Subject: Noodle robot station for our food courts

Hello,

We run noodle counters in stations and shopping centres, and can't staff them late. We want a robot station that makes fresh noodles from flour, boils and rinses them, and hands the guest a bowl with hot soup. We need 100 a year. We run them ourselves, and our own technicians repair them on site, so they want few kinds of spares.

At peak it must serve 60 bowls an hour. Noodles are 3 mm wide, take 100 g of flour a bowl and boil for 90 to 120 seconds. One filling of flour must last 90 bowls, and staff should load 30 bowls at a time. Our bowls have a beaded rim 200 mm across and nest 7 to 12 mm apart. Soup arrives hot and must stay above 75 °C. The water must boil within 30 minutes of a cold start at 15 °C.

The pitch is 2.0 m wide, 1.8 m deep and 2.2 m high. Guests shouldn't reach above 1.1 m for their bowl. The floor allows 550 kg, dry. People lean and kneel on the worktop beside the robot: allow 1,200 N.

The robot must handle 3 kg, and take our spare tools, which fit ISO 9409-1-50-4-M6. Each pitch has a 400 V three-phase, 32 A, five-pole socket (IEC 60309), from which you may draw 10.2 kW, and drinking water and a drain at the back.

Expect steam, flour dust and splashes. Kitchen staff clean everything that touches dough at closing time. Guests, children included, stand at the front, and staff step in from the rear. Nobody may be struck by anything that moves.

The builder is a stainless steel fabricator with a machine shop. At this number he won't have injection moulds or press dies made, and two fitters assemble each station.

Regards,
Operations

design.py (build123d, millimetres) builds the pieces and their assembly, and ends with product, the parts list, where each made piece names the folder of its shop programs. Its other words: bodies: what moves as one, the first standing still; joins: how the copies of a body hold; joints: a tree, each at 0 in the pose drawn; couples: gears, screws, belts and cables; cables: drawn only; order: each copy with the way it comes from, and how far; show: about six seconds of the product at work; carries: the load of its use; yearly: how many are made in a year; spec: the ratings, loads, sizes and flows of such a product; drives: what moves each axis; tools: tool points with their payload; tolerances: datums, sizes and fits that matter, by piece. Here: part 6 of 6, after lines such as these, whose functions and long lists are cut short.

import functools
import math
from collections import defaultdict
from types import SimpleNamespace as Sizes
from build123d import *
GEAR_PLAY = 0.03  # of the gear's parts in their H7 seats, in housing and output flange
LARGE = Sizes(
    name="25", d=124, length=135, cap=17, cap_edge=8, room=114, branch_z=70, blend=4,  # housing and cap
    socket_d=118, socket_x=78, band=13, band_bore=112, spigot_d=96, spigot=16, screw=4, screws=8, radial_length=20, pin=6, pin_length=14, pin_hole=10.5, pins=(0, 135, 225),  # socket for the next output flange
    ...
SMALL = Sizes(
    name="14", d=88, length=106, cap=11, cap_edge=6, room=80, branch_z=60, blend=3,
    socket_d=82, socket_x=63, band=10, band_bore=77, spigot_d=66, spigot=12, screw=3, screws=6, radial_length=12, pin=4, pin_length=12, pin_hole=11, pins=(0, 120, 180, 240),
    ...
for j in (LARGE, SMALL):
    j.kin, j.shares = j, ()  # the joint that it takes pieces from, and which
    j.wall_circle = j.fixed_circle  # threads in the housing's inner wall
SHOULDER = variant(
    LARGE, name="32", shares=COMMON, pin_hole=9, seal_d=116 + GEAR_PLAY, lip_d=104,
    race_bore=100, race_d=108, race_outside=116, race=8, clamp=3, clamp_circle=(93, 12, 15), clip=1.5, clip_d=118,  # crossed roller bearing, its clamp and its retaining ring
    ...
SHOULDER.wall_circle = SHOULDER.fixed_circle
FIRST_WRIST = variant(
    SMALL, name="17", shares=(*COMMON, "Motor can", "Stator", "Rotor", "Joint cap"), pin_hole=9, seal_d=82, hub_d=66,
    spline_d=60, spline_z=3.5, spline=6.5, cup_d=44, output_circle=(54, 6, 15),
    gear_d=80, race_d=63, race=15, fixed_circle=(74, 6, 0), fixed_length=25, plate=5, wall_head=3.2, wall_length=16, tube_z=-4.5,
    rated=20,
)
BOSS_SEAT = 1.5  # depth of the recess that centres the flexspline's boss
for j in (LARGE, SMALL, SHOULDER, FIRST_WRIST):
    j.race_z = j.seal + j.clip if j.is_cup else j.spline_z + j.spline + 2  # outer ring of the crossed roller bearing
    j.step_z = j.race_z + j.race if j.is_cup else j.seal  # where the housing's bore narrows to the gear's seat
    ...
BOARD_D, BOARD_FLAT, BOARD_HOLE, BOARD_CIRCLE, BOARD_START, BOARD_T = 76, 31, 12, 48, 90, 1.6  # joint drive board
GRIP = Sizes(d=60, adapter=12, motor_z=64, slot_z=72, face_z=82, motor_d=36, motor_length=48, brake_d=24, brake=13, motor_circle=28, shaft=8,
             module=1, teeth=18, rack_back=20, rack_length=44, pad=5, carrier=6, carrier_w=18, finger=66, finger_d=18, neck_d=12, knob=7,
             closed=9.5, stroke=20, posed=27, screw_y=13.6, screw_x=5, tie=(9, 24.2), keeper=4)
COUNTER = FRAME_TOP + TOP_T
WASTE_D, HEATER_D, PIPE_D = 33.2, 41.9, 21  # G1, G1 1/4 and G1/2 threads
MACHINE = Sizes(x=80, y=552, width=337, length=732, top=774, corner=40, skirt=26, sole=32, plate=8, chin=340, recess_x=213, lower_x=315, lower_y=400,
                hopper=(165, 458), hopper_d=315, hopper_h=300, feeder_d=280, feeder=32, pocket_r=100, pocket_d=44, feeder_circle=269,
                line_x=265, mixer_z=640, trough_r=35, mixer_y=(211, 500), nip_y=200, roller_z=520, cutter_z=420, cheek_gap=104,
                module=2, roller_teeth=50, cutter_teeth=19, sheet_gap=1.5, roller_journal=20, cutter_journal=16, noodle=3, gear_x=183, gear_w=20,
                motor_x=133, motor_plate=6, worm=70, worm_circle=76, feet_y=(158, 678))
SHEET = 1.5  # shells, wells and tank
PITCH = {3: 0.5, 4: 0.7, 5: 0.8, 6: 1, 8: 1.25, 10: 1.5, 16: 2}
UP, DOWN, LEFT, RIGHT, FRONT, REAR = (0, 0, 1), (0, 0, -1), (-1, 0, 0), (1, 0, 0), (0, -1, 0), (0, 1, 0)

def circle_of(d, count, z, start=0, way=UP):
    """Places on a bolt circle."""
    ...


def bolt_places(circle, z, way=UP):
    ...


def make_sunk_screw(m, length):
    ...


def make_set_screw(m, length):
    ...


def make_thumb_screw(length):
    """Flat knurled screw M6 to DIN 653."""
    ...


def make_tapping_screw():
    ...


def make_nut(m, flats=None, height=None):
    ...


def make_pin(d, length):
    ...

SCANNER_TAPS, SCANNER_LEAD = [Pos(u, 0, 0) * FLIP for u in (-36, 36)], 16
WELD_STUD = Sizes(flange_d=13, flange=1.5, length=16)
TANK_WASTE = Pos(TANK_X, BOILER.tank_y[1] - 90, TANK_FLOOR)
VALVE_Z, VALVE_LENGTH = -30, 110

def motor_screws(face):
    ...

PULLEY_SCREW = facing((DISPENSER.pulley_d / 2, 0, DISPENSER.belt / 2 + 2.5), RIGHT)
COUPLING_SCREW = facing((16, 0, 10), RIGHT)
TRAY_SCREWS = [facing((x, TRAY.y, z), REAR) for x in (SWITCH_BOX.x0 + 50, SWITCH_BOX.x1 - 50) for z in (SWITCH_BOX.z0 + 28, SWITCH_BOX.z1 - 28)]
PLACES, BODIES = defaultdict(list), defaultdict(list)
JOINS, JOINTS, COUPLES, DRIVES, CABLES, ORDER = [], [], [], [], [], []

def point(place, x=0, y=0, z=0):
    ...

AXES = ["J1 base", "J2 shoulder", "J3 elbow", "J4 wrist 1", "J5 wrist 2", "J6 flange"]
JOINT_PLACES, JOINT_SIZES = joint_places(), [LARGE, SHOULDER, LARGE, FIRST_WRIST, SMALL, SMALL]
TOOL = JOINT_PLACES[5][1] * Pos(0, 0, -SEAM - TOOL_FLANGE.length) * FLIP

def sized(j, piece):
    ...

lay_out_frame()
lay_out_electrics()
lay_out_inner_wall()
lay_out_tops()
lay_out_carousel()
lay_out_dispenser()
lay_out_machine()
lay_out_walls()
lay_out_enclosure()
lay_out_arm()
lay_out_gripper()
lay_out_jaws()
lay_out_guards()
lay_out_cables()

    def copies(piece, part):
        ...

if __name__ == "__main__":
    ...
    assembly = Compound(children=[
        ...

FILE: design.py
        *copies("Countersunk screw M4x20", make_sunk_screw(4, 20)),  # Countersunk screw M4x20
        *copies("Countersunk screw M5x12", make_sunk_screw(5, 12)),  # Countersunk screw M5x12

        *copies("Countersunk screw M5x20", make_sunk_screw(5, 20)),  # Countersunk screw M5x20
        *copies("Countersunk screw M6x16", make_sunk_screw(6, 16)),  # Countersunk screw M6x16
        *copies("Dowel pin 6x12", make_pin(6, 12)),  # Dowel pin 6x12
        *copies("Dowel pin 6x16", make_pin(6, 16)),  # Dowel pin 6x16
        *copies("Lock nut M16", make_nut(16)),  # Lock nut M16
        *copies("Nut M10", make_nut(10)),  # Nut M10
        *copies("Nut M6", make_nut(6)),  # Nut M6
        *copies("Set screw M4x10", make_set_screw(4, 10)),  # Set screw M4x10
        *copies("Set screw M4x12", make_set_screw(4, 12)),  # Set screw M4x12
        *copies("Set screw M5x10", make_set_screw(5, 10)),  # Set screw M5x10
        *copies("Set screw M5x8", make_set_screw(5, 8)),  # Set screw M5x8
        *copies("Set screw M6x12", make_set_screw(6, 12)),  # Set screw M6x12
        *copies("Set screw M6x6", make_set_screw(6, 6)),  # Set screw M6x6
        *copies("Tapping screw", make_tapping_screw()),  # Tapping screw
        *copies("Thumb screw M6x12", make_thumb_screw(12)),  # Thumb screw M6x12
        *copies("Thumb screw M6x16", make_thumb_screw(16)),  # Thumb screw M6x16
        *copies("White screw M3x12", make_sunk_screw(3, 12)),  # White screw M3x12
        *copies("White screw M3x8", make_sunk_screw(3, 8)),  # White screw M3x8
        *copies("White screw M4x10", make_sunk_screw(4, 10)),  # White screw M4x10
    ])


def made(folder, material, finish=None, **more):
    return {"folder": folder, "material": material, **({"finish": finish} if finish else {}), **more}


def bought(name, finish, material, grams=None, threads=(), **more):
    return {"bought": name, "finish": finish, "material": material, **({"grams": grams} if grams else {}), **({"threads": list(threads)} if threads else {}), **more}


def inner_threads(places, m, depth, pitch=None):
    return [{"male": False, "d": m, "pitch": pitch or PITCH[m], "from": point(place), "to": point(place, z=-depth)} for place in places]


def outer_thread(d, pitch, z0, z1):
    return [{"male": True, "d": d, "pitch": pitch, "from": [0, 0, z0], "to": [0, 0, z1]}]


def fit(d, z, size, *more):
    return {"features": [{"at": [0, d / 2, z], "size": size} for d, z, size in [(d, z, size), *more]]}


def taught(*angles):
    return dict(zip(AXES, angles))


AT_OUTLET, AT_BOWL = taught(-41, 4, -9, 91, 135, 143), taught(-15, -11, 1, 86, 135, 207)
LIFT_STEP = 32  # between the poses that lift the basket plumb out of the boiler
LIFT = [taught(65.18, *bend, 135, -53.18) for bend in ((29.85, -4.66, 121.19), (26.67, -5.31, 117.37), (23.7, -6.3, 113.4), (20.96, -7.63, 109.34),
                                                      (18.47, -9.29, 105.18), (16.24, -11.29, 100.95), (14.29, -13.62, 96.68))]
UNDER_THROAT = 19  # the carousel's turn that brings a seat under the dispenser

product = {
    "name": "Noodle cooking robot station with a six-axis arm",
    "yearly": 100,
    "pieces": {
        "Long tube": made("long_tube", "stainless steel 304", "stainless steel"),
        "Front tube": made("front_tube", "stainless steel 304", "stainless steel"),
        "Side tube": made("side_tube", "stainless steel 304", "stainless steel"),
        "Narrow tube": made("narrow_tube", "stainless steel 304", "stainless steel"),
        "Short tube": made("short_tube", "stainless steel 304", "stainless steel"),
        "Island tube": made("island_tube", "stainless steel 304", "stainless steel"),
        "Pedestal tube": made("pedestal_tube", "stainless steel 304", "stainless steel"),
        "Foot boss": made("foot_boss", "stainless steel 304", "stainless steel"),
        "Upright": made("upright", "stainless steel 304", "stainless steel"),
        "Dry shelf": made("dry_shelf", "stainless steel 304", "stainless steel"),
        "Island shelf": made("island_shelf", "stainless steel 304", "stainless steel"),
        "Wet shelf": made("wet_shelf", "stainless steel 304", "stainless steel"),
        "Crush sleeve M6": made("crush_sleeve_m6", "stainless steel 304", "stainless steel"),
        "Crush sleeve M8": made("crush_sleeve_m8", "stainless steel 304", "stainless steel"),
        "Crush sleeve M10": made("crush_sleeve_m10", "stainless steel 304", "stainless steel"),
        "Carousel bridge": made("carousel_bridge", "stainless steel 304", "stainless steel"),
        "Plate lug": made("plate_lug", "stainless steel 304", "stainless steel"),
        "Toothed washer": bought("toothed lock washer DIN 6798 A, M6", "zinc steel", "mild steel S235"),
        "Earth lug": bought("crimp ring terminal M6 for the earth wire", "nickel", "brass C360"),
        "Foot": bought("levelling foot M16 x 50 with rubber pad", "black rubber", "stainless steel 304", 160, outer_thread(16, 2, 26, 76)),
        "Pedestal foot": made("pedestal_foot", "mild steel S235", "#a9a8a4 paint"),
        "Pedestal column": made("pedestal_column", "mild steel S235", "#a9a8a4 paint"),
        "Pedestal top": made("pedestal_top", "mild steel S235", "#a9a8a4 paint"),
        "Column grommet": bought("rubber grommet for a 24 mm hole", "black rubber", "rubber EPDM"),
        "Switch box": bought("sheet steel enclosure 300 x 600 x 250, IP65, with screwed lid and gasket", "#b9bcc0 paint", "steel DC01", None, inner_threads(TRAY_SCREWS, 6, 10)),
        "Switch box lid": bought("sheet steel enclosure 300 x 600 x 250, IP65, with screwed lid and gasket", "#b9bcc0 paint", "steel DC01"),
        "Cable entry": bought("membrane cable entry plate 40 x 325, IP65, with strain relief", "black rubber", "rubber EPDM"),
        "Main switch": bought("lockable main switch 400 V 32 A, four poles, for a 22 mm hole", "#b9bcc0 plastic", "PC-ABS V0", 130, outer_thread(22, 1, 0, 12)),
        "Switch handle": bought("lockable main switch 400 V 32 A, four poles, for a 22 mm hole", "red plastic", "PA6-GF30", 50, inner_threads([Pos(0, 0, 11)], 22, 11, 1)),
        "Electrical tray": made("electrical_tray", "galvanised steel DX51D", "zinc steel"),
        "DIN rail": bought("DIN rail 35 x 7.5", "zinc steel", "mild steel S235"),
        "Main breaker": bought("circuit and residual current breaker 400 V 25 A 30 mA", "#b9bcc0 plastic", "PC-ABS V0", 450),
        "Branch breakers": bought("branch circuit breakers: 16 A for the heaters, 6 A for each supply and for the soup heater", "#b9bcc0 plastic", "PC-ABS V0", 750),
        "Drive contactor": bought("contactor with forced-guided contacts, two poles of 60 V DC 25 A, coil 24 V with suppressor", "#b9bcc0 plastic", "PC-ABS V0", 400),
        "Backup contactor": bought("contactor with forced-guided contacts, two poles of 60 V DC 25 A, coil 24 V with suppressor", "#b9bcc0 plastic", "PC-ABS V0", 400),
        "DC breakers": bought("DC circuit breakers: 48 V 12 A for the arm, 48 V 8 A and 24 V 16 A for the motor drivers", "#b9bcc0 plastic", "PC-ABS V0", 350),
        "Heater contactor": bought("contactor 400 V 18 A, coil 24 V with suppressor", "#b9bcc0 plastic", "PC-ABS V0", 380),
        "Safety relay": bought("safety controller 24 V 3 W, PL e, eight two-channel inputs, delayed outputs", "yellow plastic", "PC-ABS V0", 300),
        "Terminal block": bought("terminal blocks with earth bar and fuses", "#b9bcc0 plastic", "PC-ABS V0", 250),
        "Supply 48 V": bought("three-phase power supply 48 V 960 W", "#b9bcc0 plastic", "PC-ABS V0", 1500),
        "Supply 24 V": bought("power supply 24 V 480 W", "#b9bcc0 plastic", "PC-ABS V0", 830),
        "PLC": bought("PLC 24 V 6 W, 16 inputs, 12 outputs", "#b9bcc0 plastic", "PC-ABS V0", 350),
        "Motor drivers": bought("six-channel motor driver 24 to 48 V, 8 A a channel", "#b9bcc0 plastic", "PC-ABS V0", 300),
        "Order computer": bought("order computer with router 24 V 12 W", "#b9bcc0 plastic", "PC-ABS V0", 300),
        "Arm controller": bought("robot controller 48 V, CAN, with safe stop input, bus current limit and brake chopper", "#30343a paint", "steel DC01", 6000),
        "Soup pump": bought("peristaltic soup pump 24 V 40 W, 2 l/min, with food-grade tube for 100 C", "#d8d8d8 plastic", "PP", 1200),
        "Pressure reducer": bought("drinking water pressure reducer, set to 0.5 bar", "#d8d8d8 plastic", "acetal (POM)", 120),
        "Water filter": bought("water filter 10 inch on a stand", "#3b6fb5 plastic", "PP", 1500),
        "Inlet valve": bought("triple solenoid inlet valve 24 V 8 W, G1/2, 3 l/min, with check valve", "black plastic", "PA6-GF30", 350),
        "Inner wall": made("inner_wall", "steel DC01", "#3a3b3d paint"),
        "Safety scanner": bought("safety laser scanner 24 V 5 W, 275 degrees, field 3 m", "yellow plastic", "PC", 450, inner_threads(SCANNER_TAPS, 4, 10)),
        "Scanner shelf": made("scanner_shelf", "stainless steel 304", "stainless steel"),
        "Cover grommet": bought("snap-in membrane grommet for a 16 mm hole in sheet", "black rubber", "rubber EPDM"),
        "Island plate": made("island_plate", "stainless steel 304", "stainless steel"),
        "Front top": made("front_top", "stainless steel 304", "stainless steel"),
        "Top grommet": bought("rubber grommet for a 40 mm hole", "black rubber", "rubber EPDM"),
        "Drip spigot": made("drip_spigot", "stainless steel 304", "stainless steel"),
        "Bowl sensor": bought("flush ultrasonic sensor M12, 24 V, range 150 mm, IP69, with seal", "stainless steel", "stainless steel 304", 25, outer_thread(12, 1, 0, -35)),
        "Left top": made("left_top", "stainless steel 304", "stainless steel"),
        "Blind grommet": bought("blind rubber grommet for a 34 mm hole", "black rubber", "rubber EPDM"),
        "Right top": made("right_top", "stainless steel 304", "stainless steel"),
        "Large washer M6": bought("thick washer DIN 7349 M6", "stainless steel", "stainless steel 304"),
        "Pedestal seal": bought("silicone sealing ring 170 x 180 x 3", "#b4b4b2 rubber", "silicone"),
        "Soup well rim": made("soup_well_rim", "stainless steel 304", "stainless steel"),
        "Soup well wall": made("soup_well_wall", "stainless steel 304", "stainless steel"),
        "Soup well floor": made("soup_well_floor", "stainless steel 304", "stainless steel"),
        "Weld stud M6x16": bought("flanged weld stud M6 x 16 for earthing", "stainless steel", "stainless steel 304", None, outer_thread(6, 1, WELD_STUD.flange, WELD_STUD.flange + WELD_STUD.length)),
        "Waste": bought("sink waste G1 with seal and hose tail", "stainless steel", "stainless steel 304", None, outer_thread(WASTE_D, 2.309, 0, -45)),
        "Waste nut": bought("back nut G1", "stainless steel", "stainless steel 304", None, inner_threads([Pos(0, 0, 8)], WASTE_D, 8, 2.309)),
        "Waste plug": bought("sink plug 25 mm", "black rubber", "silicone"),
        "Soup heater": bought("etched-foil silicone heating mat 400 V 700 W, for bonding with heat-proof silicone, with thermostat 85 C and thermal fuse", "#a5482c rubber", "silicone"),
        "Rinse well rim": made("rinse_well_rim", "stainless steel 304", "stainless steel"),
        "Rinse well wall": made("rinse_well_wall", "stainless steel 304", "stainless steel"),
        "Rinse well front": made("rinse_well_front", "stainless steel 304", "stainless steel"),
        "Rinse well floor": made("rinse_well_floor", "stainless steel 304", "stainless steel"),
        "Tank connector": bought("tank connector G1/2 with seal", "stainless steel", "stainless steel 304", None, outer_thread(PIPE_D, 1.814, 0, -25)),
        "Pipe nut": bought("back nut G1/2", "stainless steel", "stainless steel 304", None, inner_threads([Pos(0, 0, 6)], PIPE_D, 6, 1.814)),
        "Boiler rim": made("boiler_rim", "stainless steel 304", "stainless steel"),
        "Boiler tank": made("boiler_tank", "stainless steel 304", "stainless steel"),
        "Tank side": made("tank_side", "stainless steel 304", "stainless steel"),
        "Basket seat": made("basket_seat", "stainless steel 304", "stainless steel"),
        "Thermostat": bought("capillary thermostat 30 to 110 C, 16 A", "zinc steel", "mild steel S235", 80, outer_thread(10, 1, -SHEET, 4.5)),
        "Thermostat spindle": bought("capillary thermostat 30 to 110 C, 16 A", "zinc steel", "mild steel S235", 8),
        "Thermostat nut": bought("panel nut M10 x 1", "stainless steel", "stainless steel 304", None, inner_threads([Pos(0, 0, 3)], 10, 3, 1)),
        "Knob": made("knob", "aluminium 6061-T6", "aluminium"),
        "Immersion heater": bought("immersion heater 400 V 3500 W, G1 1/4, with seal, thermostat pocket and thermal cut-out", "stainless steel", "stainless steel 304", 1100, outer_thread(HEATER_D, 2.309, 0, -18)),
        "Heater nut": bought("back nut G1 1/4", "stainless steel", "stainless steel 304", None, inner_threads([Pos(0, 0, 8)], HEATER_D, 8, 2.309)),
        "Float switch": bought("float switch 24 V, G1/2, side mounted", "stainless steel", "stainless steel 304", 90, outer_thread(PIPE_D, 1.814, 0, -20)),
        "Tank jacket": bought("mineral wool mat 25 mm, foil faced", "aluminium", "felt", 900),
        "Drain valve": bought("motorised ball valve G1, stainless, 120 C, 24 V 5 W, with hose tails", "stainless steel", "stainless steel 304", 750, inner_threads([Pos()], WASTE_D, 16, 2.309)),
        "Basket": bought("noodle basket 130 mm with upright handle", "stainless steel", "stainless steel 304", 240),
        "Grip plate": made("grip_plate", "stainless steel 304", "stainless steel"),
        "Gearmotor": bought("planetary gear motor 24 V 60 W, 6 N m at 50 rpm, with absolute encoder on its output", "black paint", "aluminium 6061-T6", 1250, inner_threads(motor_screws(Pos()), 5, 12)),
        "Gearmotor shaft": bought("planetary gear motor 24 V 60 W, 6 N m at 50 rpm, with absolute encoder on its output", "steel", "steel C45", 50),
        "Carousel collar": made("carousel_collar", "acetal (POM)", "#9a9a9a plastic"),
        "Carousel hub": made("carousel_hub", "stainless steel 304", "stainless steel"),
        "Carousel plate": made("carousel_plate", "stainless steel 304", "stainless steel"),
        "Seat rim": made("seat_rim", "stainless steel 304", "stainless steel"),
        "Dispenser sole": made("dispenser_sole", "stainless steel 304", "stainless steel"),
        "Foot wall": made("foot_wall", "stainless steel 304", "stainless steel"),
        "Foot back": made("foot_back", "stainless steel 304", "stainless steel"),
        "Head floor": made("head_floor", "stainless steel 304", "stainless steel"),
        "Throat liner": made("throat_liner", "stainless steel 304", "stainless steel"),
        "Motor pulley": bought("timing pulley T5, 27 teeth, bore 12", "aluminium", "aluminium 6061-T6", None, inner_threads([PULLEY_SCREW], 4, 15)),
        "Scroll sleeve": made("scroll_sleeve", "stainless steel 304", "stainless steel"),
        "Scroll": made("scroll", "acetal (POM)", "white plastic"),
        "Scroll pulley": bought("timing pulley T5, 27 teeth, bore 20", "aluminium", "aluminium 6061-T6", None, inner_threads([PULLEY_SCREW], 4, 11)),
        "Idler stud": bought("tension roller 32 mm on an eccentric stud", "stainless steel", "stainless steel 303"),
        "Idler roller": bought("tension roller 32 mm on an eccentric stud", "aluminium", "aluminium 6061-T6"),
        "Hose grommet": bought("snap-in grommet for an 18 mm hole", "black rubber", "rubber EPDM"),
        "Soup nozzle": bought("drip-stop nozzle M12 x 1 with hose tail", "stainless steel", "stainless steel 304", None, outer_thread(12, 1, 0, -18)),
        "Nut M12x1": bought("lock nut M12 x 1", "stainless steel", "stainless steel 304", None, inner_threads([Pos(0, 0, 4)], 12, 4, 1)),
        "Toothed belt": bought("toothed belt T5, 10 wide, 1115 long", "black rubber", "TPU"),
        "Head top": made("head_top", "stainless steel 304", "stainless steel"),
        "Head wall": made("head_wall", "stainless steel 304", "stainless steel"),
        "Head back": made("head_back", "stainless steel 304", "stainless steel"),
        "Throat ring": made("throat_ring", "aluminium 6061-T6", "aluminium"),
        "Bowl tube": made("bowl_tube", "acrylic", "clear"),
        "Bowl guide": made("bowl_guide", "acrylic", "clear"),
        "Machine sole": made("machine_sole", "stainless steel 304", "stainless steel"),
        "Machine foot": made("machine_foot", "stainless steel 304", "stainless steel"),
        "Bulkhead": made("bulkhead", "stainless steel 304", "stainless steel"),
        "Lower cover": made("lower_cover", "stainless steel 304", "stainless steel"),
        "Outlet plate": made("outlet_plate", "stainless steel 304", "stainless steel"),
        "Outlet guide": made("outlet_guide", "stainless steel 304", "stainless steel"),
        "Cheek": made("cheek", "stainless steel 304", "stainless steel"),
        "Cassette back": made("cassette_back", "stainless steel 304", "stainless steel"),
        "Cassette front": made("cassette_front", "stainless steel 304", "stainless steel"),
        "Roller bush": bought("flanged food-grade plain bearing 20 x 23 x 8", "#3b6fb5 plastic", "acetal (POM)"),
        "Cutter bush": bought("flanged food-grade plain bearing 16 x 19 x 8", "#3b6fb5 plastic", "acetal (POM)"),
        "Idle roller": made("idle_roller", "stainless steel 304", "stainless steel"),
        "Driven roller": made("driven_roller", "stainless steel 304", "stainless steel"),
        "Driven cutter roll": made("driven_cutter_roll", "stainless steel 420", "stainless steel"),
        "Idle cutter roll": made("idle_cutter_roll", "stainless steel 420", "stainless steel"),
        "Tie bar": made("tie_bar", "stainless steel 304", "stainless steel"),
        "Scraper": made("scraper", "stainless steel 304", "stainless steel"),
        "Comb": made("comb", "stainless steel 304", "stainless steel"),
        "Roller gear key": bought("parallel key DIN 6885 A 6 x 6 x 16", "steel", "steel C45"),
        "Roller gear": made("roller_gear", "steel C45", "blackened steel"),
        "Cutter gear key": bought("parallel key DIN 6885 A 5 x 5 x 16", "steel", "steel C45"),
        "Cutter gear": made("cutter_gear", "steel C45", "blackened steel"),
        "Worm key": bought("parallel key DIN 6885 A 6 x 6 x 50", "steel", "steel C45"),
        "Coupling": bought("jaw coupling hub 32 mm, bore 16", "stainless steel", "stainless steel 303", None, inner_threads([COUPLING_SCREW], 5, 8)),
        "Motor coupling": bought("jaw coupling hub 32 mm, bore 12", "stainless steel", "stainless steel 303", None, inner_threads([COUPLING_SCREW], 5, 10)),
        "Spacer": made("spacer", "aluminium 6061-T6", "aluminium"),
        "Motor plate": made("motor_plate", "aluminium 5052-H32", "aluminium"),
        "Worm gearmotor": bought("worm gear motor 48 V 200 W, 45 N m at 20 rpm, hollow shaft 20, with encoder", "#4a5560 paint", "aluminium A380", 3600, inner_threads(circle_of(MACHINE.worm_circle, 4, 0, 45), 6, 12)),
        "Worm gearmotor hub": bought("worm gear motor 48 V 200 W, 45 N m at 20 rpm, hollow shaft 20, with encoder", "steel", "steel C45", 270),
        "Mixer bracket": made("mixer_bracket", "stainless steel 304", "stainless steel"),
        "Trough": made("trough", "stainless steel 304", "stainless steel"),
        "Outlet flap": made("outlet_flap", "silicone", "#3b6fb5 rubber"),
        "Flap strip": made("flap_strip", "stainless steel 304", "stainless steel"),
        "Tub lid": made("tub_lid", "stainless steel 304", "stainless steel"),
        "Flour collar": made("flour_collar", "stainless steel 304", "stainless steel"),
        "Tub end": made("tub_end", "stainless steel 304", "stainless steel"),
        "Mixer mount": made("mixer_mount", "stainless steel 304", "stainless steel"),
        "Mixer shaft": made("mixer_shaft", "stainless steel 304", "stainless steel"),
        "Paddle": made("paddle", "stainless steel 304", "stainless steel"),
        "Mixer bush": bought("flanged food-grade plain bearing 16 x 19 x 8 for the mixer", "#3b6fb5 plastic", "acetal (POM)"),
        "Mixer gearmotor": bought("planetary gear motor 24 V 120 W, 2 N m at 400 rpm, with encoder", "black paint", "aluminium 6061-T6", 1250, inner_threads(motor_screws(Pos()), 5, 12)),
        "Mixer gearmotor shaft": bought("planetary gear motor 24 V 120 W, 2 N m at 400 rpm, with encoder", "steel", "steel C45", 50),
        "Water pump": bought("peristaltic dosing pump 24 V 10 W", "#d8d8d8 plastic", "PP", 450),
        "Hood": made("hood", "stainless steel 304", "stainless steel"),
        "Hood side": made("hood_side", "stainless steel 304", "stainless steel"),
        "Machine face": made("machine_face", "stainless steel 304", "stainless steel"),
        "Machine window": made("machine_window", "acrylic", "#17181a plastic"),
        "Face trim": made("face_trim", "stainless steel 304", "stainless steel"),
        "Guard switch": bought("coded non-contact safety switch 24 V, two channels, IP69", "yellow plastic", "PBT-GF30", 30),
        "Switch actuator": bought("coded actuator for the safety switch", "yellow plastic", "PBT-GF30", 12),
        "Window handle": made("window_handle", "aluminium 6061-T6", "aluminium"),
        "Touch display": bought("snap-in touch display 10 inch, 24 V 8 W", "#17181a plastic", "PC", 700),
        "Keypad": bought("snap-in keypad 24 V", "#17181a plastic", "ABS", 90),
        "Code reader": bought("snap-in order code reader 24 V", "#17181a plastic", "ABS", 50),
        "Feeder bowl": made("feeder_bowl", "aluminium 6061-T6", "aluminium"),
        "Flour spout": made("flour_spout", "stainless steel 304", "stainless steel"),
        "Feeder wheel": made("feeder_wheel", "acetal (POM)", "white plastic"),
        "Feeder hub": made("feeder_hub", "stainless steel 304", "stainless steel"),
        "Hopper floor": made("hopper_floor", "stainless steel 304", "stainless steel"),
        "Sweeper hub": made("sweeper_hub", "stainless steel 304", "stainless steel"),
        "Sweeper": made("sweeper", "acetal (POM)", "white plastic"),
        "Relief disc": made("relief_disc", "stainless steel 304", "stainless steel"),
        "Hopper": made("hopper", "acrylic", "clear"),
        "Hopper lid": made("hopper_lid", "acrylic", "clear"),
        "Lid spigot": made("lid_spigot", "acrylic", "clear"),
        "Island door": made("island_door", "steel DC01", "#1c1d1f paint"),
        "Island fascia": made("island_fascia", "steel DC01", "#1c1d1f paint"),
        "Island cover": made("island_cover", "steel DC01", "#7c7c7c paint"),
        "Stop button": bought("emergency stop button 22 mm, two break contacts", "red plastic", "PA6-GF30", 70, outer_thread(22, 1, 0, -16)),
        "Reset button": bought("key switch 22 mm, spring return, key free at rest, one make contact", "black plastic", "PA6-GF30", 70, outer_thread(22, 1, 0, -16)),
        "Button nut": bought("lock nut M22 x 1", "black plastic", "PA6-GF30", None, inner_threads([Pos(0, 0, 6)], 22, 6, 1)),
        "Cable gland": bought("cable gland M25", "black plastic", "PA6", None, outer_thread(25, 1.5, 0, -11)),
        "Gland nut": bought("lock nut M25 x 1.5", "black plastic", "PA6", None, inner_threads([Pos(0, 0, 6)], 25, 6, 1.5)),
        "Wall hatch": made("wall_hatch", "steel DC01", "#3a3b3d paint"),
        "Corner post": made("corner_post", "aluminium 6063-T6", "aluminium"),
        "Front rail": made("front_rail", "aluminium 6063-T6", "aluminium"),
        "Slot nut": bought("slot nut M6 for slot 8", "zinc steel", "mild steel S235", None, inner_threads([Pos()], 6, 6.5)),
        "Middle post": made("middle_post", "aluminium 6063-T6", "aluminium"),
        "Side rail": made("side_rail", "aluminium 6063-T6", "aluminium"),
        "Rear rail": made("rear_rail", "aluminium 6063-T6", "aluminium"),
        "Left panel": made("left_panel", "steel DC01", "#a9a8a4 paint"),
        "Left panel gasket": bought("panel gasket strip for slot 8, cut for the left bay", "#b4b4b2 rubber", "rubber EPDM"),
        "Middle panel": made("middle_panel", "steel DC01", "#a9a8a4 paint"),
        "Middle panel gasket": bought("panel gasket strip for slot 8, cut for the middle bay", "#b4b4b2 rubber", "rubber EPDM"),
        "Right panel": made("right_panel", "steel DC01", "#a9a8a4 paint"),
        "Right panel gasket": bought("panel gasket strip for slot 8, cut for the right bay", "#b4b4b2 rubber", "rubber EPDM"),
        "Side panel": made("side_panel", "steel DC01", "#a9a8a4 paint"),
        "Left side panel": made("left_side_panel", "steel DC01", "#a9a8a4 paint"),
        "Side panel gasket": bought("panel gasket strip for slot 8, cut for the side bay", "#b4b4b2 rubber", "rubber EPDM"),
        "Rear panel": made("rear_panel", "steel DC01", "#a9a8a4 paint"),
        "Rear panel gasket": bought("panel gasket strip for slot 8, cut for the rear bay", "#b4b4b2 rubber", "rubber EPDM"),
        "Heater hatch": made("heater_hatch", "stainless steel 304", "stainless steel"),
        "Left rail": made("left_rail", "aluminium 6063-T6", "aluminium"),
        "Middle rail": made("middle_rail", "aluminium 6063-T6", "aluminium"),
        "Right rail": made("right_rail", "aluminium 6063-T6", "aluminium"),
        "Rail anchor": bought("anchor clamp connector for slot 8", "zinc steel", "mild steel S235"),
        "Left counter seal": bought("snap-in lip seal for slot 8, cut for the left bay", "#77787a rubber", "silicone"),
        "Middle counter seal": bought("snap-in lip seal for slot 8, cut for the middle bay", "#77787a rubber", "silicone"),
        "Right counter seal": bought("snap-in lip seal for slot 8, cut for the right bay", "#77787a rubber", "silicone"),
        "Side counter seal": bought("snap-in lip seal for slot 8, cut for the side bay", "#77787a rubber", "silicone"),
        "Rear counter seal": bought("snap-in lip seal for slot 8, cut for the rear bay", "#77787a rubber", "silicone"),
        "Arm base": made("arm_base", "aluminium 6061-T6", "#ececea paint"),
        "Motor can 25": made("motor_can_25", "aluminium 6061-T6", "aluminium"),
        "Lead grommet": bought("silicone sleeve grommet 5 x 7", "black rubber", "silicone"),
        "Stator 25": bought("frameless servo motor 85 x 28, 48 V 400 W", "copper", "electrical steel M270-35A", 620),
        "Rotor shaft 25": made("rotor_shaft_25", "alloy steel 42CrMo4", "steel"),
        "Rotor 25": bought("frameless servo motor 85 x 28, 48 V 400 W", "nickel", "mild steel S235", 230),
        "Bearing plate 25": made("bearing_plate_25", "aluminium 6061-T6", "aluminium"),
        "Flexspline 25": bought("strain wave gear set, hat type, size 25, ratio 100", "steel", "alloy steel 42CrMo4", 160),
        "Output bearing 25 inner ring": bought("crossed roller bearing 65 x 110 x 22 with mounting holes", "steel", "bearing steel 100Cr6", 430, inner_threads(bolt_places(LARGE.output_circle, LARGE.race_z - 2, DOWN), LARGE.screw, 2.5 * LARGE.screw)),
        "Output bearing 25 outer ring": bought("crossed roller bearing 65 x 110 x 22 with mounting holes", "steel", "bearing steel 100Cr6", 500),
        "Wave generator 25": bought("strain wave gear set, hat type, size 25, ratio 100", "steel", "alloy steel 42CrMo4", 190),
        "Circular spline 25": bought("strain wave gear set, hat type, size 25, ratio 100", "steel", "alloy steel 42CrMo4", 190),
        "Base housing": made("base_housing", "aluminium A356", "#ececea paint"),
        "Output flange 25": made("output_flange_25", "aluminium 7075-T6", "aluminium"),
        "Cable tube 25": made("cable_tube_25", "stainless steel 304", "stainless steel"),
        "Tube bush 25": made("tube_bush_25", "acetal (POM)", "white plastic"),
        "Lip seal 25": bought("radial lip seal 100 x 114 x 6", "black rubber", "rubber NBR"),
        "Brake 25": bought("spring-applied brake 2 N m, 24 V 10 W", "blackened steel", "mild steel S235", 380, inner_threads(circle_of(BOARD_CIRCLE, 3, LARGE.encoder_z, BOARD_START), 3, 6)),
        "Brake disc 25": bought("spring-applied brake 2 N m, 24 V 10 W", "steel", "mild steel S235", 50),
        "Motor encoder ring 25": bought("magnetic encoder ring 33 mm, bore 24", "black plastic", "stainless steel 430", 12),
        "Encoder head": bought("dual absolute encoder read head, 19 bit, 3.3 V", "#1f6b3a plastic", "PBT-GF30", 12),
        "Standoff M3x18": bought("hexagon standoff M3 x 18, male-female", "nickel", "brass C360", None, outer_thread(3, 0.5, 0, -6) + inner_threads([Pos(0, 0, 18)], 3, 7)),
        "Output encoder ring 25": bought("magnetic encoder ring 33 mm, bore 18", "black plastic", "stainless steel 430", 15),
        "Drive board": made("drive_board", "FR4"),
        "Standoff M3x14": bought("hexagon standoff M3 x 14, male-female", "nickel", "brass C360", None, outer_thread(3, 0.5, 0, -6) + inner_threads([Pos(0, 0, 14)], 3, 7)),
        "Cap gasket 25": made("cap_gasket_25", "foam", "#b8b8b8 rubber"),
        "Joint cap 25": made("joint_cap_25", "acetal (POM)", "#ececea plastic"),
        "Seam band 25": made("seam_band_25", "silicone", "#e4e4e2 rubber"),
        "Link dowel 6x14": bought("hardened dowel pin DIN 7979 6 x 14, with extraction thread", "steel", "stainless steel 420"),
        "Shoulder housing": made("shoulder_housing", "aluminium A356", "#ececea paint"),
        "Motor can 32": made("motor_can_32", "aluminium 6061-T6", "aluminium"),
        "Stator 32": bought("frameless servo motor 85 x 38, 48 V 540 W", "copper", "electrical steel M270-35A", 840),
        "Rotor shaft 32": made("rotor_shaft_32", "alloy steel 42CrMo4", "steel"),
        "Rotor 32": bought("frameless servo motor 85 x 38, 48 V 540 W", "nickel", "mild steel S235", 310),
        "Bearing plate 32": made("bearing_plate_32", "aluminium 6061-T6", "aluminium"),
        "Circular spline 32": bought("strain wave gear set, cup type, size 32, ratio 120", "steel", "alloy steel 42CrMo4", 440),
        "Wave generator 32": bought("strain wave gear set, cup type, size 32, ratio 120", "steel", "alloy steel 42CrMo4", 335),
        "Flexspline 32": bought("strain wave gear set, cup type, size 32, ratio 120", "steel", "alloy steel 42CrMo4", 115),
        "Output flange 32": made("output_flange_32", "aluminium 7075-T6", "aluminium"),
        "Output bearing 32 inner ring": bought("crossed roller bearing 100 x 116 x 8", "steel", "bearing steel 100Cr6", 80),
        "Output bearing 32 outer ring": bought("crossed roller bearing 100 x 116 x 8", "steel", "bearing steel 100Cr6", 80),
        "Bearing clamp 32": made("bearing_clamp_32", "aluminium 6061-T6", "aluminium"),
        "Cable tube 32": made("cable_tube_32", "stainless steel 304", "stainless steel"),
        "Retaining ring 32": bought("internal retaining ring (circlip without lugs) 116 x 1.5", "blackened steel", "spring steel", flexible=True),
        "Lip seal 32": bought("radial lip seal 104 x 116 x 6", "black rubber", "rubber NBR"),
        "Joint cap 32": made("joint_cap_32", "acetal (POM)", "#ececea plastic"),
        "Upper arm tube": made("upper_arm_tube", "aluminium 6061-T6", "#ececea paint"),
        "Elbow housing": made("elbow_housing", "aluminium A356", "#ececea paint"),
        "Forearm elbow": made("forearm_elbow", "aluminium A356", "#ececea paint"),
        "Forearm tube": made("forearm_tube", "aluminium 6061-T6", "#ececea paint"),
        "Motor can 14": made("motor_can_14", "aluminium 6061-T6", "aluminium"),
        "Stator 14": bought("frameless servo motor 50 x 18, 48 V 100 W", "copper", "electrical steel M270-35A", 140),
        "Rotor shaft 14": made("rotor_shaft_14", "alloy steel 42CrMo4", "steel"),
        "Rotor 14": bought("frameless servo motor 50 x 18, 48 V 100 W", "nickel", "mild steel S235", 55),
        "Bearing plate 14": made("bearing_plate_14", "aluminium 6061-T6", "aluminium"),
        "Flexspline 14": bought("strain wave gear set, hat type, size 14, ratio 100", "steel", "alloy steel 42CrMo4", 50),
        "Output bearing 14 inner ring": bought("crossed roller bearing 38 x 70 x 15 with mounting holes", "steel", "bearing steel 100Cr6", 115, inner_threads(bolt_places(SMALL.output_circle, SMALL.race_z - 2, DOWN), SMALL.screw, 2.5 * SMALL.screw)),
        "Output bearing 14 outer ring": bought("crossed roller bearing 38 x 70 x 15 with mounting holes", "steel", "bearing steel 100Cr6", 150),
        "Wave generator 14": bought("strain wave gear set, hat type, size 14, ratio 100", "steel", "alloy steel 42CrMo4", 36),
        "Circular spline 14": bought("strain wave gear set, hat type, size 14, ratio 100", "steel", "alloy steel 42CrMo4", 42),
        "Forearm housing": made("forearm_housing", "aluminium A356", "#ececea paint"),
        "Output flange 14": made("output_flange_14", "aluminium 7075-T6", "aluminium"),
        "Cable tube 14": made("cable_tube_14", "stainless steel 304", "stainless steel"),
        "Tube bush 14": made("tube_bush_14", "acetal (POM)", "white plastic"),
        "Lip seal 14": bought("radial lip seal 70 x 78 x 5", "black rubber", "rubber NBR"),
        "Brake 14": bought("spring-applied brake 0.4 N m, 24 V 6 W", "blackened steel", "mild steel S235", 150, inner_threads(circle_of(BOARD_CIRCLE, 3, SMALL.encoder_z, BOARD_START), 3, 6)),
        "Brake disc 14": bought("spring-applied brake 0.4 N m, 24 V 6 W", "steel", "mild steel S235", 20),
        "Motor encoder ring 14": bought("magnetic encoder ring 33 mm, bore 14", "black plastic", "stainless steel 430", 14),
        "Output encoder ring 14": bought("magnetic encoder ring 33 mm, bore 10", "black plastic", "stainless steel 430", 15),
        "Standoff M3x12": bought("hexagon standoff M3 x 12, male-female", "nickel", "brass C360", None, outer_thread(3, 0.5, 0, -6) + inner_threads([Pos(0, 0, 12)], 3, 7)),
        "Cap gasket 14": made("cap_gasket_14", "foam", "#b8b8b8 rubber"),
        "Joint cap 14": made("joint_cap_14", "acetal (POM)", "#ececea plastic"),
        "Rotor shaft 17": made("rotor_shaft_17", "alloy steel 42CrMo4", "steel"),
        "Bearing plate 17": made("bearing_plate_17", "aluminium 6061-T6", "aluminium"),
        "Flexspline 17": bought("strain wave gear set, hat type, size 17, ratio 100", "steel", "alloy steel 42CrMo4", 65),
        "Output bearing 17 inner ring": bought("crossed roller bearing 46 x 80 x 17 with mounting holes", "steel", "bearing steel 100Cr6", 175, inner_threads(bolt_places(FIRST_WRIST.output_circle, FIRST_WRIST.race_z - 2, DOWN), FIRST_WRIST.screw, 2.5 * FIRST_WRIST.screw)),
        "Output bearing 17 outer ring": bought("crossed roller bearing 46 x 80 x 17 with mounting holes", "steel", "bearing steel 100Cr6", 205),
        "Wave generator 17": bought("strain wave gear set, hat type, size 17, ratio 100", "steel", "alloy steel 42CrMo4", 60),
        "Circular spline 17": bought("strain wave gear set, hat type, size 17, ratio 100", "steel", "alloy steel 42CrMo4", 60),
        "Output flange 17": made("output_flange_17", "aluminium 7075-T6", "aluminium"),
        "Cable tube 17": made("cable_tube_17", "stainless steel 304", "stainless steel"),
        "Lip seal 17": bought("radial lip seal 70 x 82 x 5", "black rubber", "rubber NBR"),
        "Wrist housing": made("wrist_housing", "aluminium A356", "#ececea paint"),
        "Seam band 14": made("seam_band_14", "silicone", "#e4e4e2 rubber"),
        "Link dowel 4x12": bought("hardened dowel pin DIN 7979 4 x 12, with extraction thread", "steel", "stainless steel 420"),
        "Tool flange": made("tool_flange", "aluminium 6061-T6", "aluminium"),
        "Gripper adapter": made("gripper_adapter", "aluminium 6061-T6", "aluminium"),
        "Gripper body": made("gripper_body", "aluminium 6061-T6", "aluminium"),
        "Gripper motor": bought("planetary gear motor 36 mm, 48 V 15 W, 2.4 N m, with shaft seal, encoder, driver and spring-applied brake", "black paint", "aluminium 6061-T6", 270, inner_threads(circle_of(GRIP.motor_circle, 2, 0), 3, 7)),
        "Gripper motor shaft": bought("planetary gear motor 36 mm, 48 V 15 W, 2.4 N m, with shaft seal, encoder, driver and spring-applied brake", "steel", "steel C45", 6),
        "Pinion key": bought("parallel key DIN 6885 A 2 x 2 x 8", "steel", "steel C45"),
        "Gripper pinion": made("gripper_pinion", "stainless steel 420", "stainless steel"),
        "Jaw rack": made("jaw_rack", "stainless steel 420", "stainless steel"),
        "Rack keeper": made("rack_keeper", "stainless steel 304", "stainless steel"),
        "Jaw carrier": made("jaw_carrier", "stainless steel 304", "stainless steel"),
        "Finger": made("finger", "stainless steel 304", "stainless steel"),
        "Left guard": made("left_guard", "acrylic", "clear"),
        "Right guard": made("right_guard", "acrylic", "clear"),
        "Mains plug": bought("plug IEC 60309, 400 V 32 A, five poles", "red plastic", "PA6", 280),
        "Bearing 6802 inner ring": {"bought": "BEARING 6802"},
        "Bearing 6802 outer ring": {"bought": "BEARING 6802"},
        "Bearing 6805 inner ring": {"bought": "BEARING 6805"},
        "Bearing 6805 outer ring": {"bought": "BEARING 6805"},
        "Black screw M4x8": {"bought": "ISO7380 M4x8", "finish": "blackened steel"},
        "Black tapping screw": {"bought": "TAPPING 4.2x9.5", "finish": "blackened steel"},
        "Button screw M4x10": {"bought": "ISO7380 M4x10", "finish": "stainless steel"},
        "Button screw M4x8": {"bought": "ISO7380 M4x8", "finish": "stainless steel"},
        "Button screw M5x10": {"bought": "ISO7380 M5x10", "finish": "stainless steel"},
        "Button screw M5x12": {"bought": "ISO7380 M5x12", "finish": "stainless steel"},
        "Button screw M5x16": {"bought": "ISO7380 M5x16", "finish": "stainless steel"},
        "Button screw M5x30": {"bought": "ISO7380 M5x30", "finish": "stainless steel"},
        "Button screw M5x8": {"bought": "ISO7380 M5x8", "finish": "stainless steel"},
        "Button screw M6x10": {"bought": "ISO7380 M6x10", "finish": "stainless steel"},
        "Button screw M6x12": {"bought": "ISO7380 M6x12", "finish": "stainless steel"},
        "Button screw M6x16": {"bought": "ISO7380 M6x16", "finish": "stainless steel"},
        "Button screw M8x20": {"bought": "ISO7380 M8x20", "finish": "stainless steel"},
        "Cap screw M10x70": {"bought": "ISO4762 M10x70", "finish": "stainless steel"},
        "Cap screw M3x10": {"bought": "ISO4762 M3x10", "finish": "stainless steel"},
        "Cap screw M3x12": {"bought": "ISO4762 M3x12", "finish": "stainless steel"},
        "Cap screw M3x16": {"bought": "ISO4762 M3x16", "finish": "blackened steel"},
        "Cap screw M3x25": {"bought": "ISO4762 M3x25", "finish": "blackened steel"},
        "Cap screw M3x30": {"bought": "ISO4762 M3x30", "finish": "blackened steel"},
        "Cap screw M4x25": {"bought": "ISO4762 M4x25", "finish": "blackened steel"},
        "Cap screw M4x35": {"bought": "ISO4762 M4x35", "finish": "blackened steel"},
        "Cap screw M4x45": {"bought": "ISO4762 M4x45", "finish": "blackened steel"},
        "Cap screw M4x80": {"bought": "ISO4762 M4x80", "finish": "stainless steel"},
        "Cap screw M5x80": {"bought": "ISO4762 M5x80", "finish": "stainless steel"},
        "Cap screw M6x16": {"bought": "ISO4762 M6x16", "finish": "stainless steel"},
        "Cap screw M6x25": {"bought": "ISO4762 M6x25", "finish": "stainless steel"},
        "Cap screw M6x50": {"bought": "ISO4762 M6x50", "finish": "stainless steel"},
        "Cap screw M6x80": {"bought": "ISO4762 M6x80", "finish": "stainless steel"},
        "Cap screw M8x16 with thread lock": {"bought": "ISO4762 M8x16", "finish": "blackened steel"},
        "Cap screw M8x25": {"bought": "ISO4762 M8x25", "finish": "stainless steel"},
        "Cap screw M8x50": {"bought": "ISO4762 M8x50", "finish": "stainless steel"},
        "Cap screw M8x55": {"bought": "ISO4762 M8x55", "finish": "stainless steel"},
        # Clinch fasteners are of the hardened type that is sold for stainless sheet, to 92 HRB
        "Clinch nut M4": {"bought": "CLINCH M4", "finish": "stainless steel", "material": "stainless steel 420"},
        "Clinch stud M6x16": {"bought": "STUD M6x16", "finish": "stainless steel", "material": "stainless steel 420"},
        "Clinch stud M6x55": {"bought": "STUD M6x55", "finish": "stainless steel", "material": "stainless steel 420"},
        "Countersunk screw M3x12": {"bought": "ISO10642 M3x12", "finish": "stainless steel"},
        "Countersunk screw M4x16": {"bought": "ISO10642 M4x16", "finish": "stainless steel"},
        "Countersunk screw M4x20": {"bought": "ISO10642 M4x20", "finish": "stainless steel"},
        "Countersunk screw M5x12": {"bought": "ISO10642 M5x12", "finish": "stainless steel"},
        "Countersunk screw M5x20": {"bought": "ISO10642 M5x20", "finish": "stainless steel"},
        "Countersunk screw M6x16": {"bought": "ISO10642 M6x16", "finish": "stainless steel"},
        "Dowel pin 6x12": {"bought": "ISO2338 6x12"},
        "Dowel pin 6x16": {"bought": "ISO2338 6x16"},
        "Lock nut M16": {"bought": "ISO4035 M16", "finish": "blackened steel"},
        "Nut M10": {"bought": "ISO4032 M10", "finish": "stainless steel"},
        "Nut M6": {"bought": "ISO4032 M6", "finish": "stainless steel"},
        "Set screw M4x10": {"bought": "ISO4026 M4x10", "finish": "stainless steel"},
        "Set screw M4x12": {"bought": "ISO4026 M4x12", "finish": "stainless steel"},
        "Set screw M5x10": {"bought": "ISO4026 M5x10", "finish": "stainless steel"},
        "Set screw M5x8": {"bought": "ISO4026 M5x8", "finish": "stainless steel"},
        "Set screw M6x12": {"bought": "ISO4026 M6x12", "finish": "stainless steel"},
        "Set screw M6x6": {"bought": "ISO4026 M6x6", "finish": "stainless steel"},
        "Tapping screw": {"bought": "TAPPING 4.2x9.5", "finish": "stainless steel"},
        "Thumb screw M6x12": bought("knurled thumb screw DIN 653 M6 x 12", "stainless steel", "stainless steel 303", None, outer_thread(6, 1, 0, -12)),
        "Thumb screw M6x16": bought("knurled thumb screw DIN 653 M6 x 16", "stainless steel", "stainless steel 303", None, outer_thread(6, 1, 0, -16)),
        "White screw M3x12": {"bought": "ISO10642 M3x12", "finish": "#ececea paint"},
        "White screw M3x8": {"bought": "ISO10642 M3x8", "finish": "#ececea paint"},
        "White screw M4x10": {"bought": "ISO10642 M4x10", "finish": "#ececea paint"},
    },
    "bodies": {"frame": BODIES["frame"], **BODIES},
    "joins": JOINS,
    "joints": JOINTS,
    "couples": COUPLES,
    "drives": DRIVES,
    "tools": [{"on": "Finger-1", "at": point(TOOL, GRIP.posed - 5, 0, GRIP.face_z + GRIP.pad + GRIP.carrier + GRIP.finger - 19), "payload_kg": 3}],
    # Rails: mains 3 x 400 V, 17 A on the most loaded phase: 32 A plug, main switch on the switch box's lid, 25 A main breaker, then the branch breakers:
    #   16 A and 2.5 mm2 to the heater contactor (10 A; two 10 mm cables to the heaters), and 6 A and 1.5 mm2 to each supply and to the soup heater (1.75 A).
    #   48 V, 20 A, and 24 V, 20 A: the drives' share of both passes the drive contactor and the backup contactor in series, and then the DC breakers:
    #   48 V 12 A to the arm controller, 48 V 8 A to the roller motor's driver, and 24 V 16 A (2.5 mm2) to the other five drivers.
    #   24 V, unswitched, by fused terminals: PLC, safety relay, order computer, the arm controller's logic, valves, pumps, sensors, display, keypad and code reader.
    # Arm: two red and two black 0.5 mm2 wires, one to each 6.5 A contact, and a violet CAN pair run from the controller through all six hollow shafts, from board to board,
    #   and on to the gripper motor's own driver and brake. The controller plans each move within 12 A on the bus (576 W); a stalled motor takes its peak at a few volts.
    #   Each drive board has a three-phase bridge for its stator (two 0.5 mm2 leads and two 6.5 A contacts a phase; J2's takes the most, 11.3 A), a switch for its brake (24 V by PWM, 0.4 A) and an SPI port for its encoder head (3.3 V).
    # Motor drivers (8 A a channel): feeder, mixer, rollers, cutter, dispenser and carousel, each by a 6 mm cable with motor and encoder cores.
    #   Absolute encoders give carousel, scrolls and feeder their place at power-up; a mixer current that doesn't rise tells that the flour has run out.
    # PLC: outputs for water pump, soup pump, the inlet valve's three coils, the drain valve and the heater contactor's coil;
    #   inputs for the float switch, the three thermostats and the three bowl sensors (dropped, in place for filling, taken).
    # Earth: from the terminal block to studs on the tray, the box's lid, the frame, the island cover, the rear panel and the soup well; each heater's earth core bonds the tank through its flange.
    # Stop: three buttons, the two scanners and the two guard switches reach the safety relay in two channels. It stops the arm by the controller's
    #   safe stop input and takes the drivers' enable; 0.3 s later it drops both drive contactors, and all seven brakes fall in. The buttons drop the heater contactor too.
    #   The scanners don't see the bay at the noodle machine. So a stop by a button, a guard switch or the rear scanner, and a power-up, hold until the reset button is keyed and let go.
    #   While someone stands at the serving bay, the arm keeps behind the front counter and the carousel stands; the bowl is filled and brought round before the guest is called.
    "cables": CABLES,
    "order": ORDER,
    "show": [{"move": {**AT_OUTLET, "carousel": UNDER_THROAT, "feeder": 150, "mixer": -1440}, "seconds": 1.4},
             {"move": {"rollers": 115, "cutter": -298, "mixer": 0, "scroll drive": 360}, "seconds": 1.2, "steady": True},
             {"move": {**LIFT[-1], "carousel": UNDER_THROAT - 120}, "seconds": 1.6},
             *[{"move": pose, "seconds": 0.08, "steady": True} for pose in LIFT[-2::-1]],
             {"move": {"gripper": 50}, "seconds": 0.3},
             *[{"move": {**LIFT[k], "basket": LIFT_STEP * k}, "seconds": 0.1, "steady": True} for k in (1, 2, 3, 4, 5, 6, 5, 4, 3, 2, 1, 0)],
             {"move": {"gripper": 0}, "seconds": 0.3},
             *[{"move": pose, "seconds": 0.08, "steady": True} for pose in LIFT[1:]],
             {"move": AT_BOWL, "seconds": 1.5}],

    "carries": [{"on": ["Left top-1"], "newtons": 1200}],
    # The gear's seats are H7 and h6; each link's dowel holes are reamed together with its output flange
    "tolerances": {**{f"{kind} housing": fit(j.gear_d + GEAR_PLAY, j.plate_z, "H7") for kind, j in (("Base", LARGE), ("Elbow", LARGE), ("Forearm", FIRST_WRIST), ("Wrist", SMALL))},
                   **{f"Bearing plate {j.name}": fit(j.gear_d, j.plate_z + j.plate / 2, "h6") for j in (LARGE, SMALL, SHOULDER, FIRST_WRIST)},
                   **{f"Output flange {j.name}": fit(j.spline_d + GEAR_PLAY, j.spline_z + j.spline / 2, "H7") for j in (LARGE, SMALL, FIRST_WRIST)},
                   "Shoulder housing": fit(SHOULDER.gear_d + GEAR_PLAY, SHOULDER.plate_z, "H7", (SHOULDER.seal_d, SHOULDER.race_z + SHOULDER.race / 2, "H7")),
                   "Output flange 32": fit(SHOULDER.boss_d + GEAR_PLAY, SHOULDER.boss_z + BOSS_SEAT / 2, "H7", (SHOULDER.race_bore - GEAR_PLAY, SHOULDER.race_z + SHOULDER.race / 2, "js7")),
                   "together": [[link, sized(j, "Output flange")] for link, j in zip(("Arm base", "Base housing", "Forearm elbow", "Wrist housing", "Wrist housing", "Tool flange"), JOINT_SIZES)]},
    "spec": {"grams": 456000, "volts": 400, "watts": 9230, "hot": {"Immersion heater-1": 100, "Immersion heater-2": 100, "Soup heater-1": 85},
             "flows": [{"of": "water", "bar": 0.02, "in": point(Pos(0, 0, COUNTER) * TANK_WASTE), "out": point(Pos(0, 0, COUNTER) * TANK_WASTE, z=VALVE_Z - VALVE_LENGTH + 2), "bore": 20}],
             "mates": [["Tool flange-1", "PCD 50"]]},
}
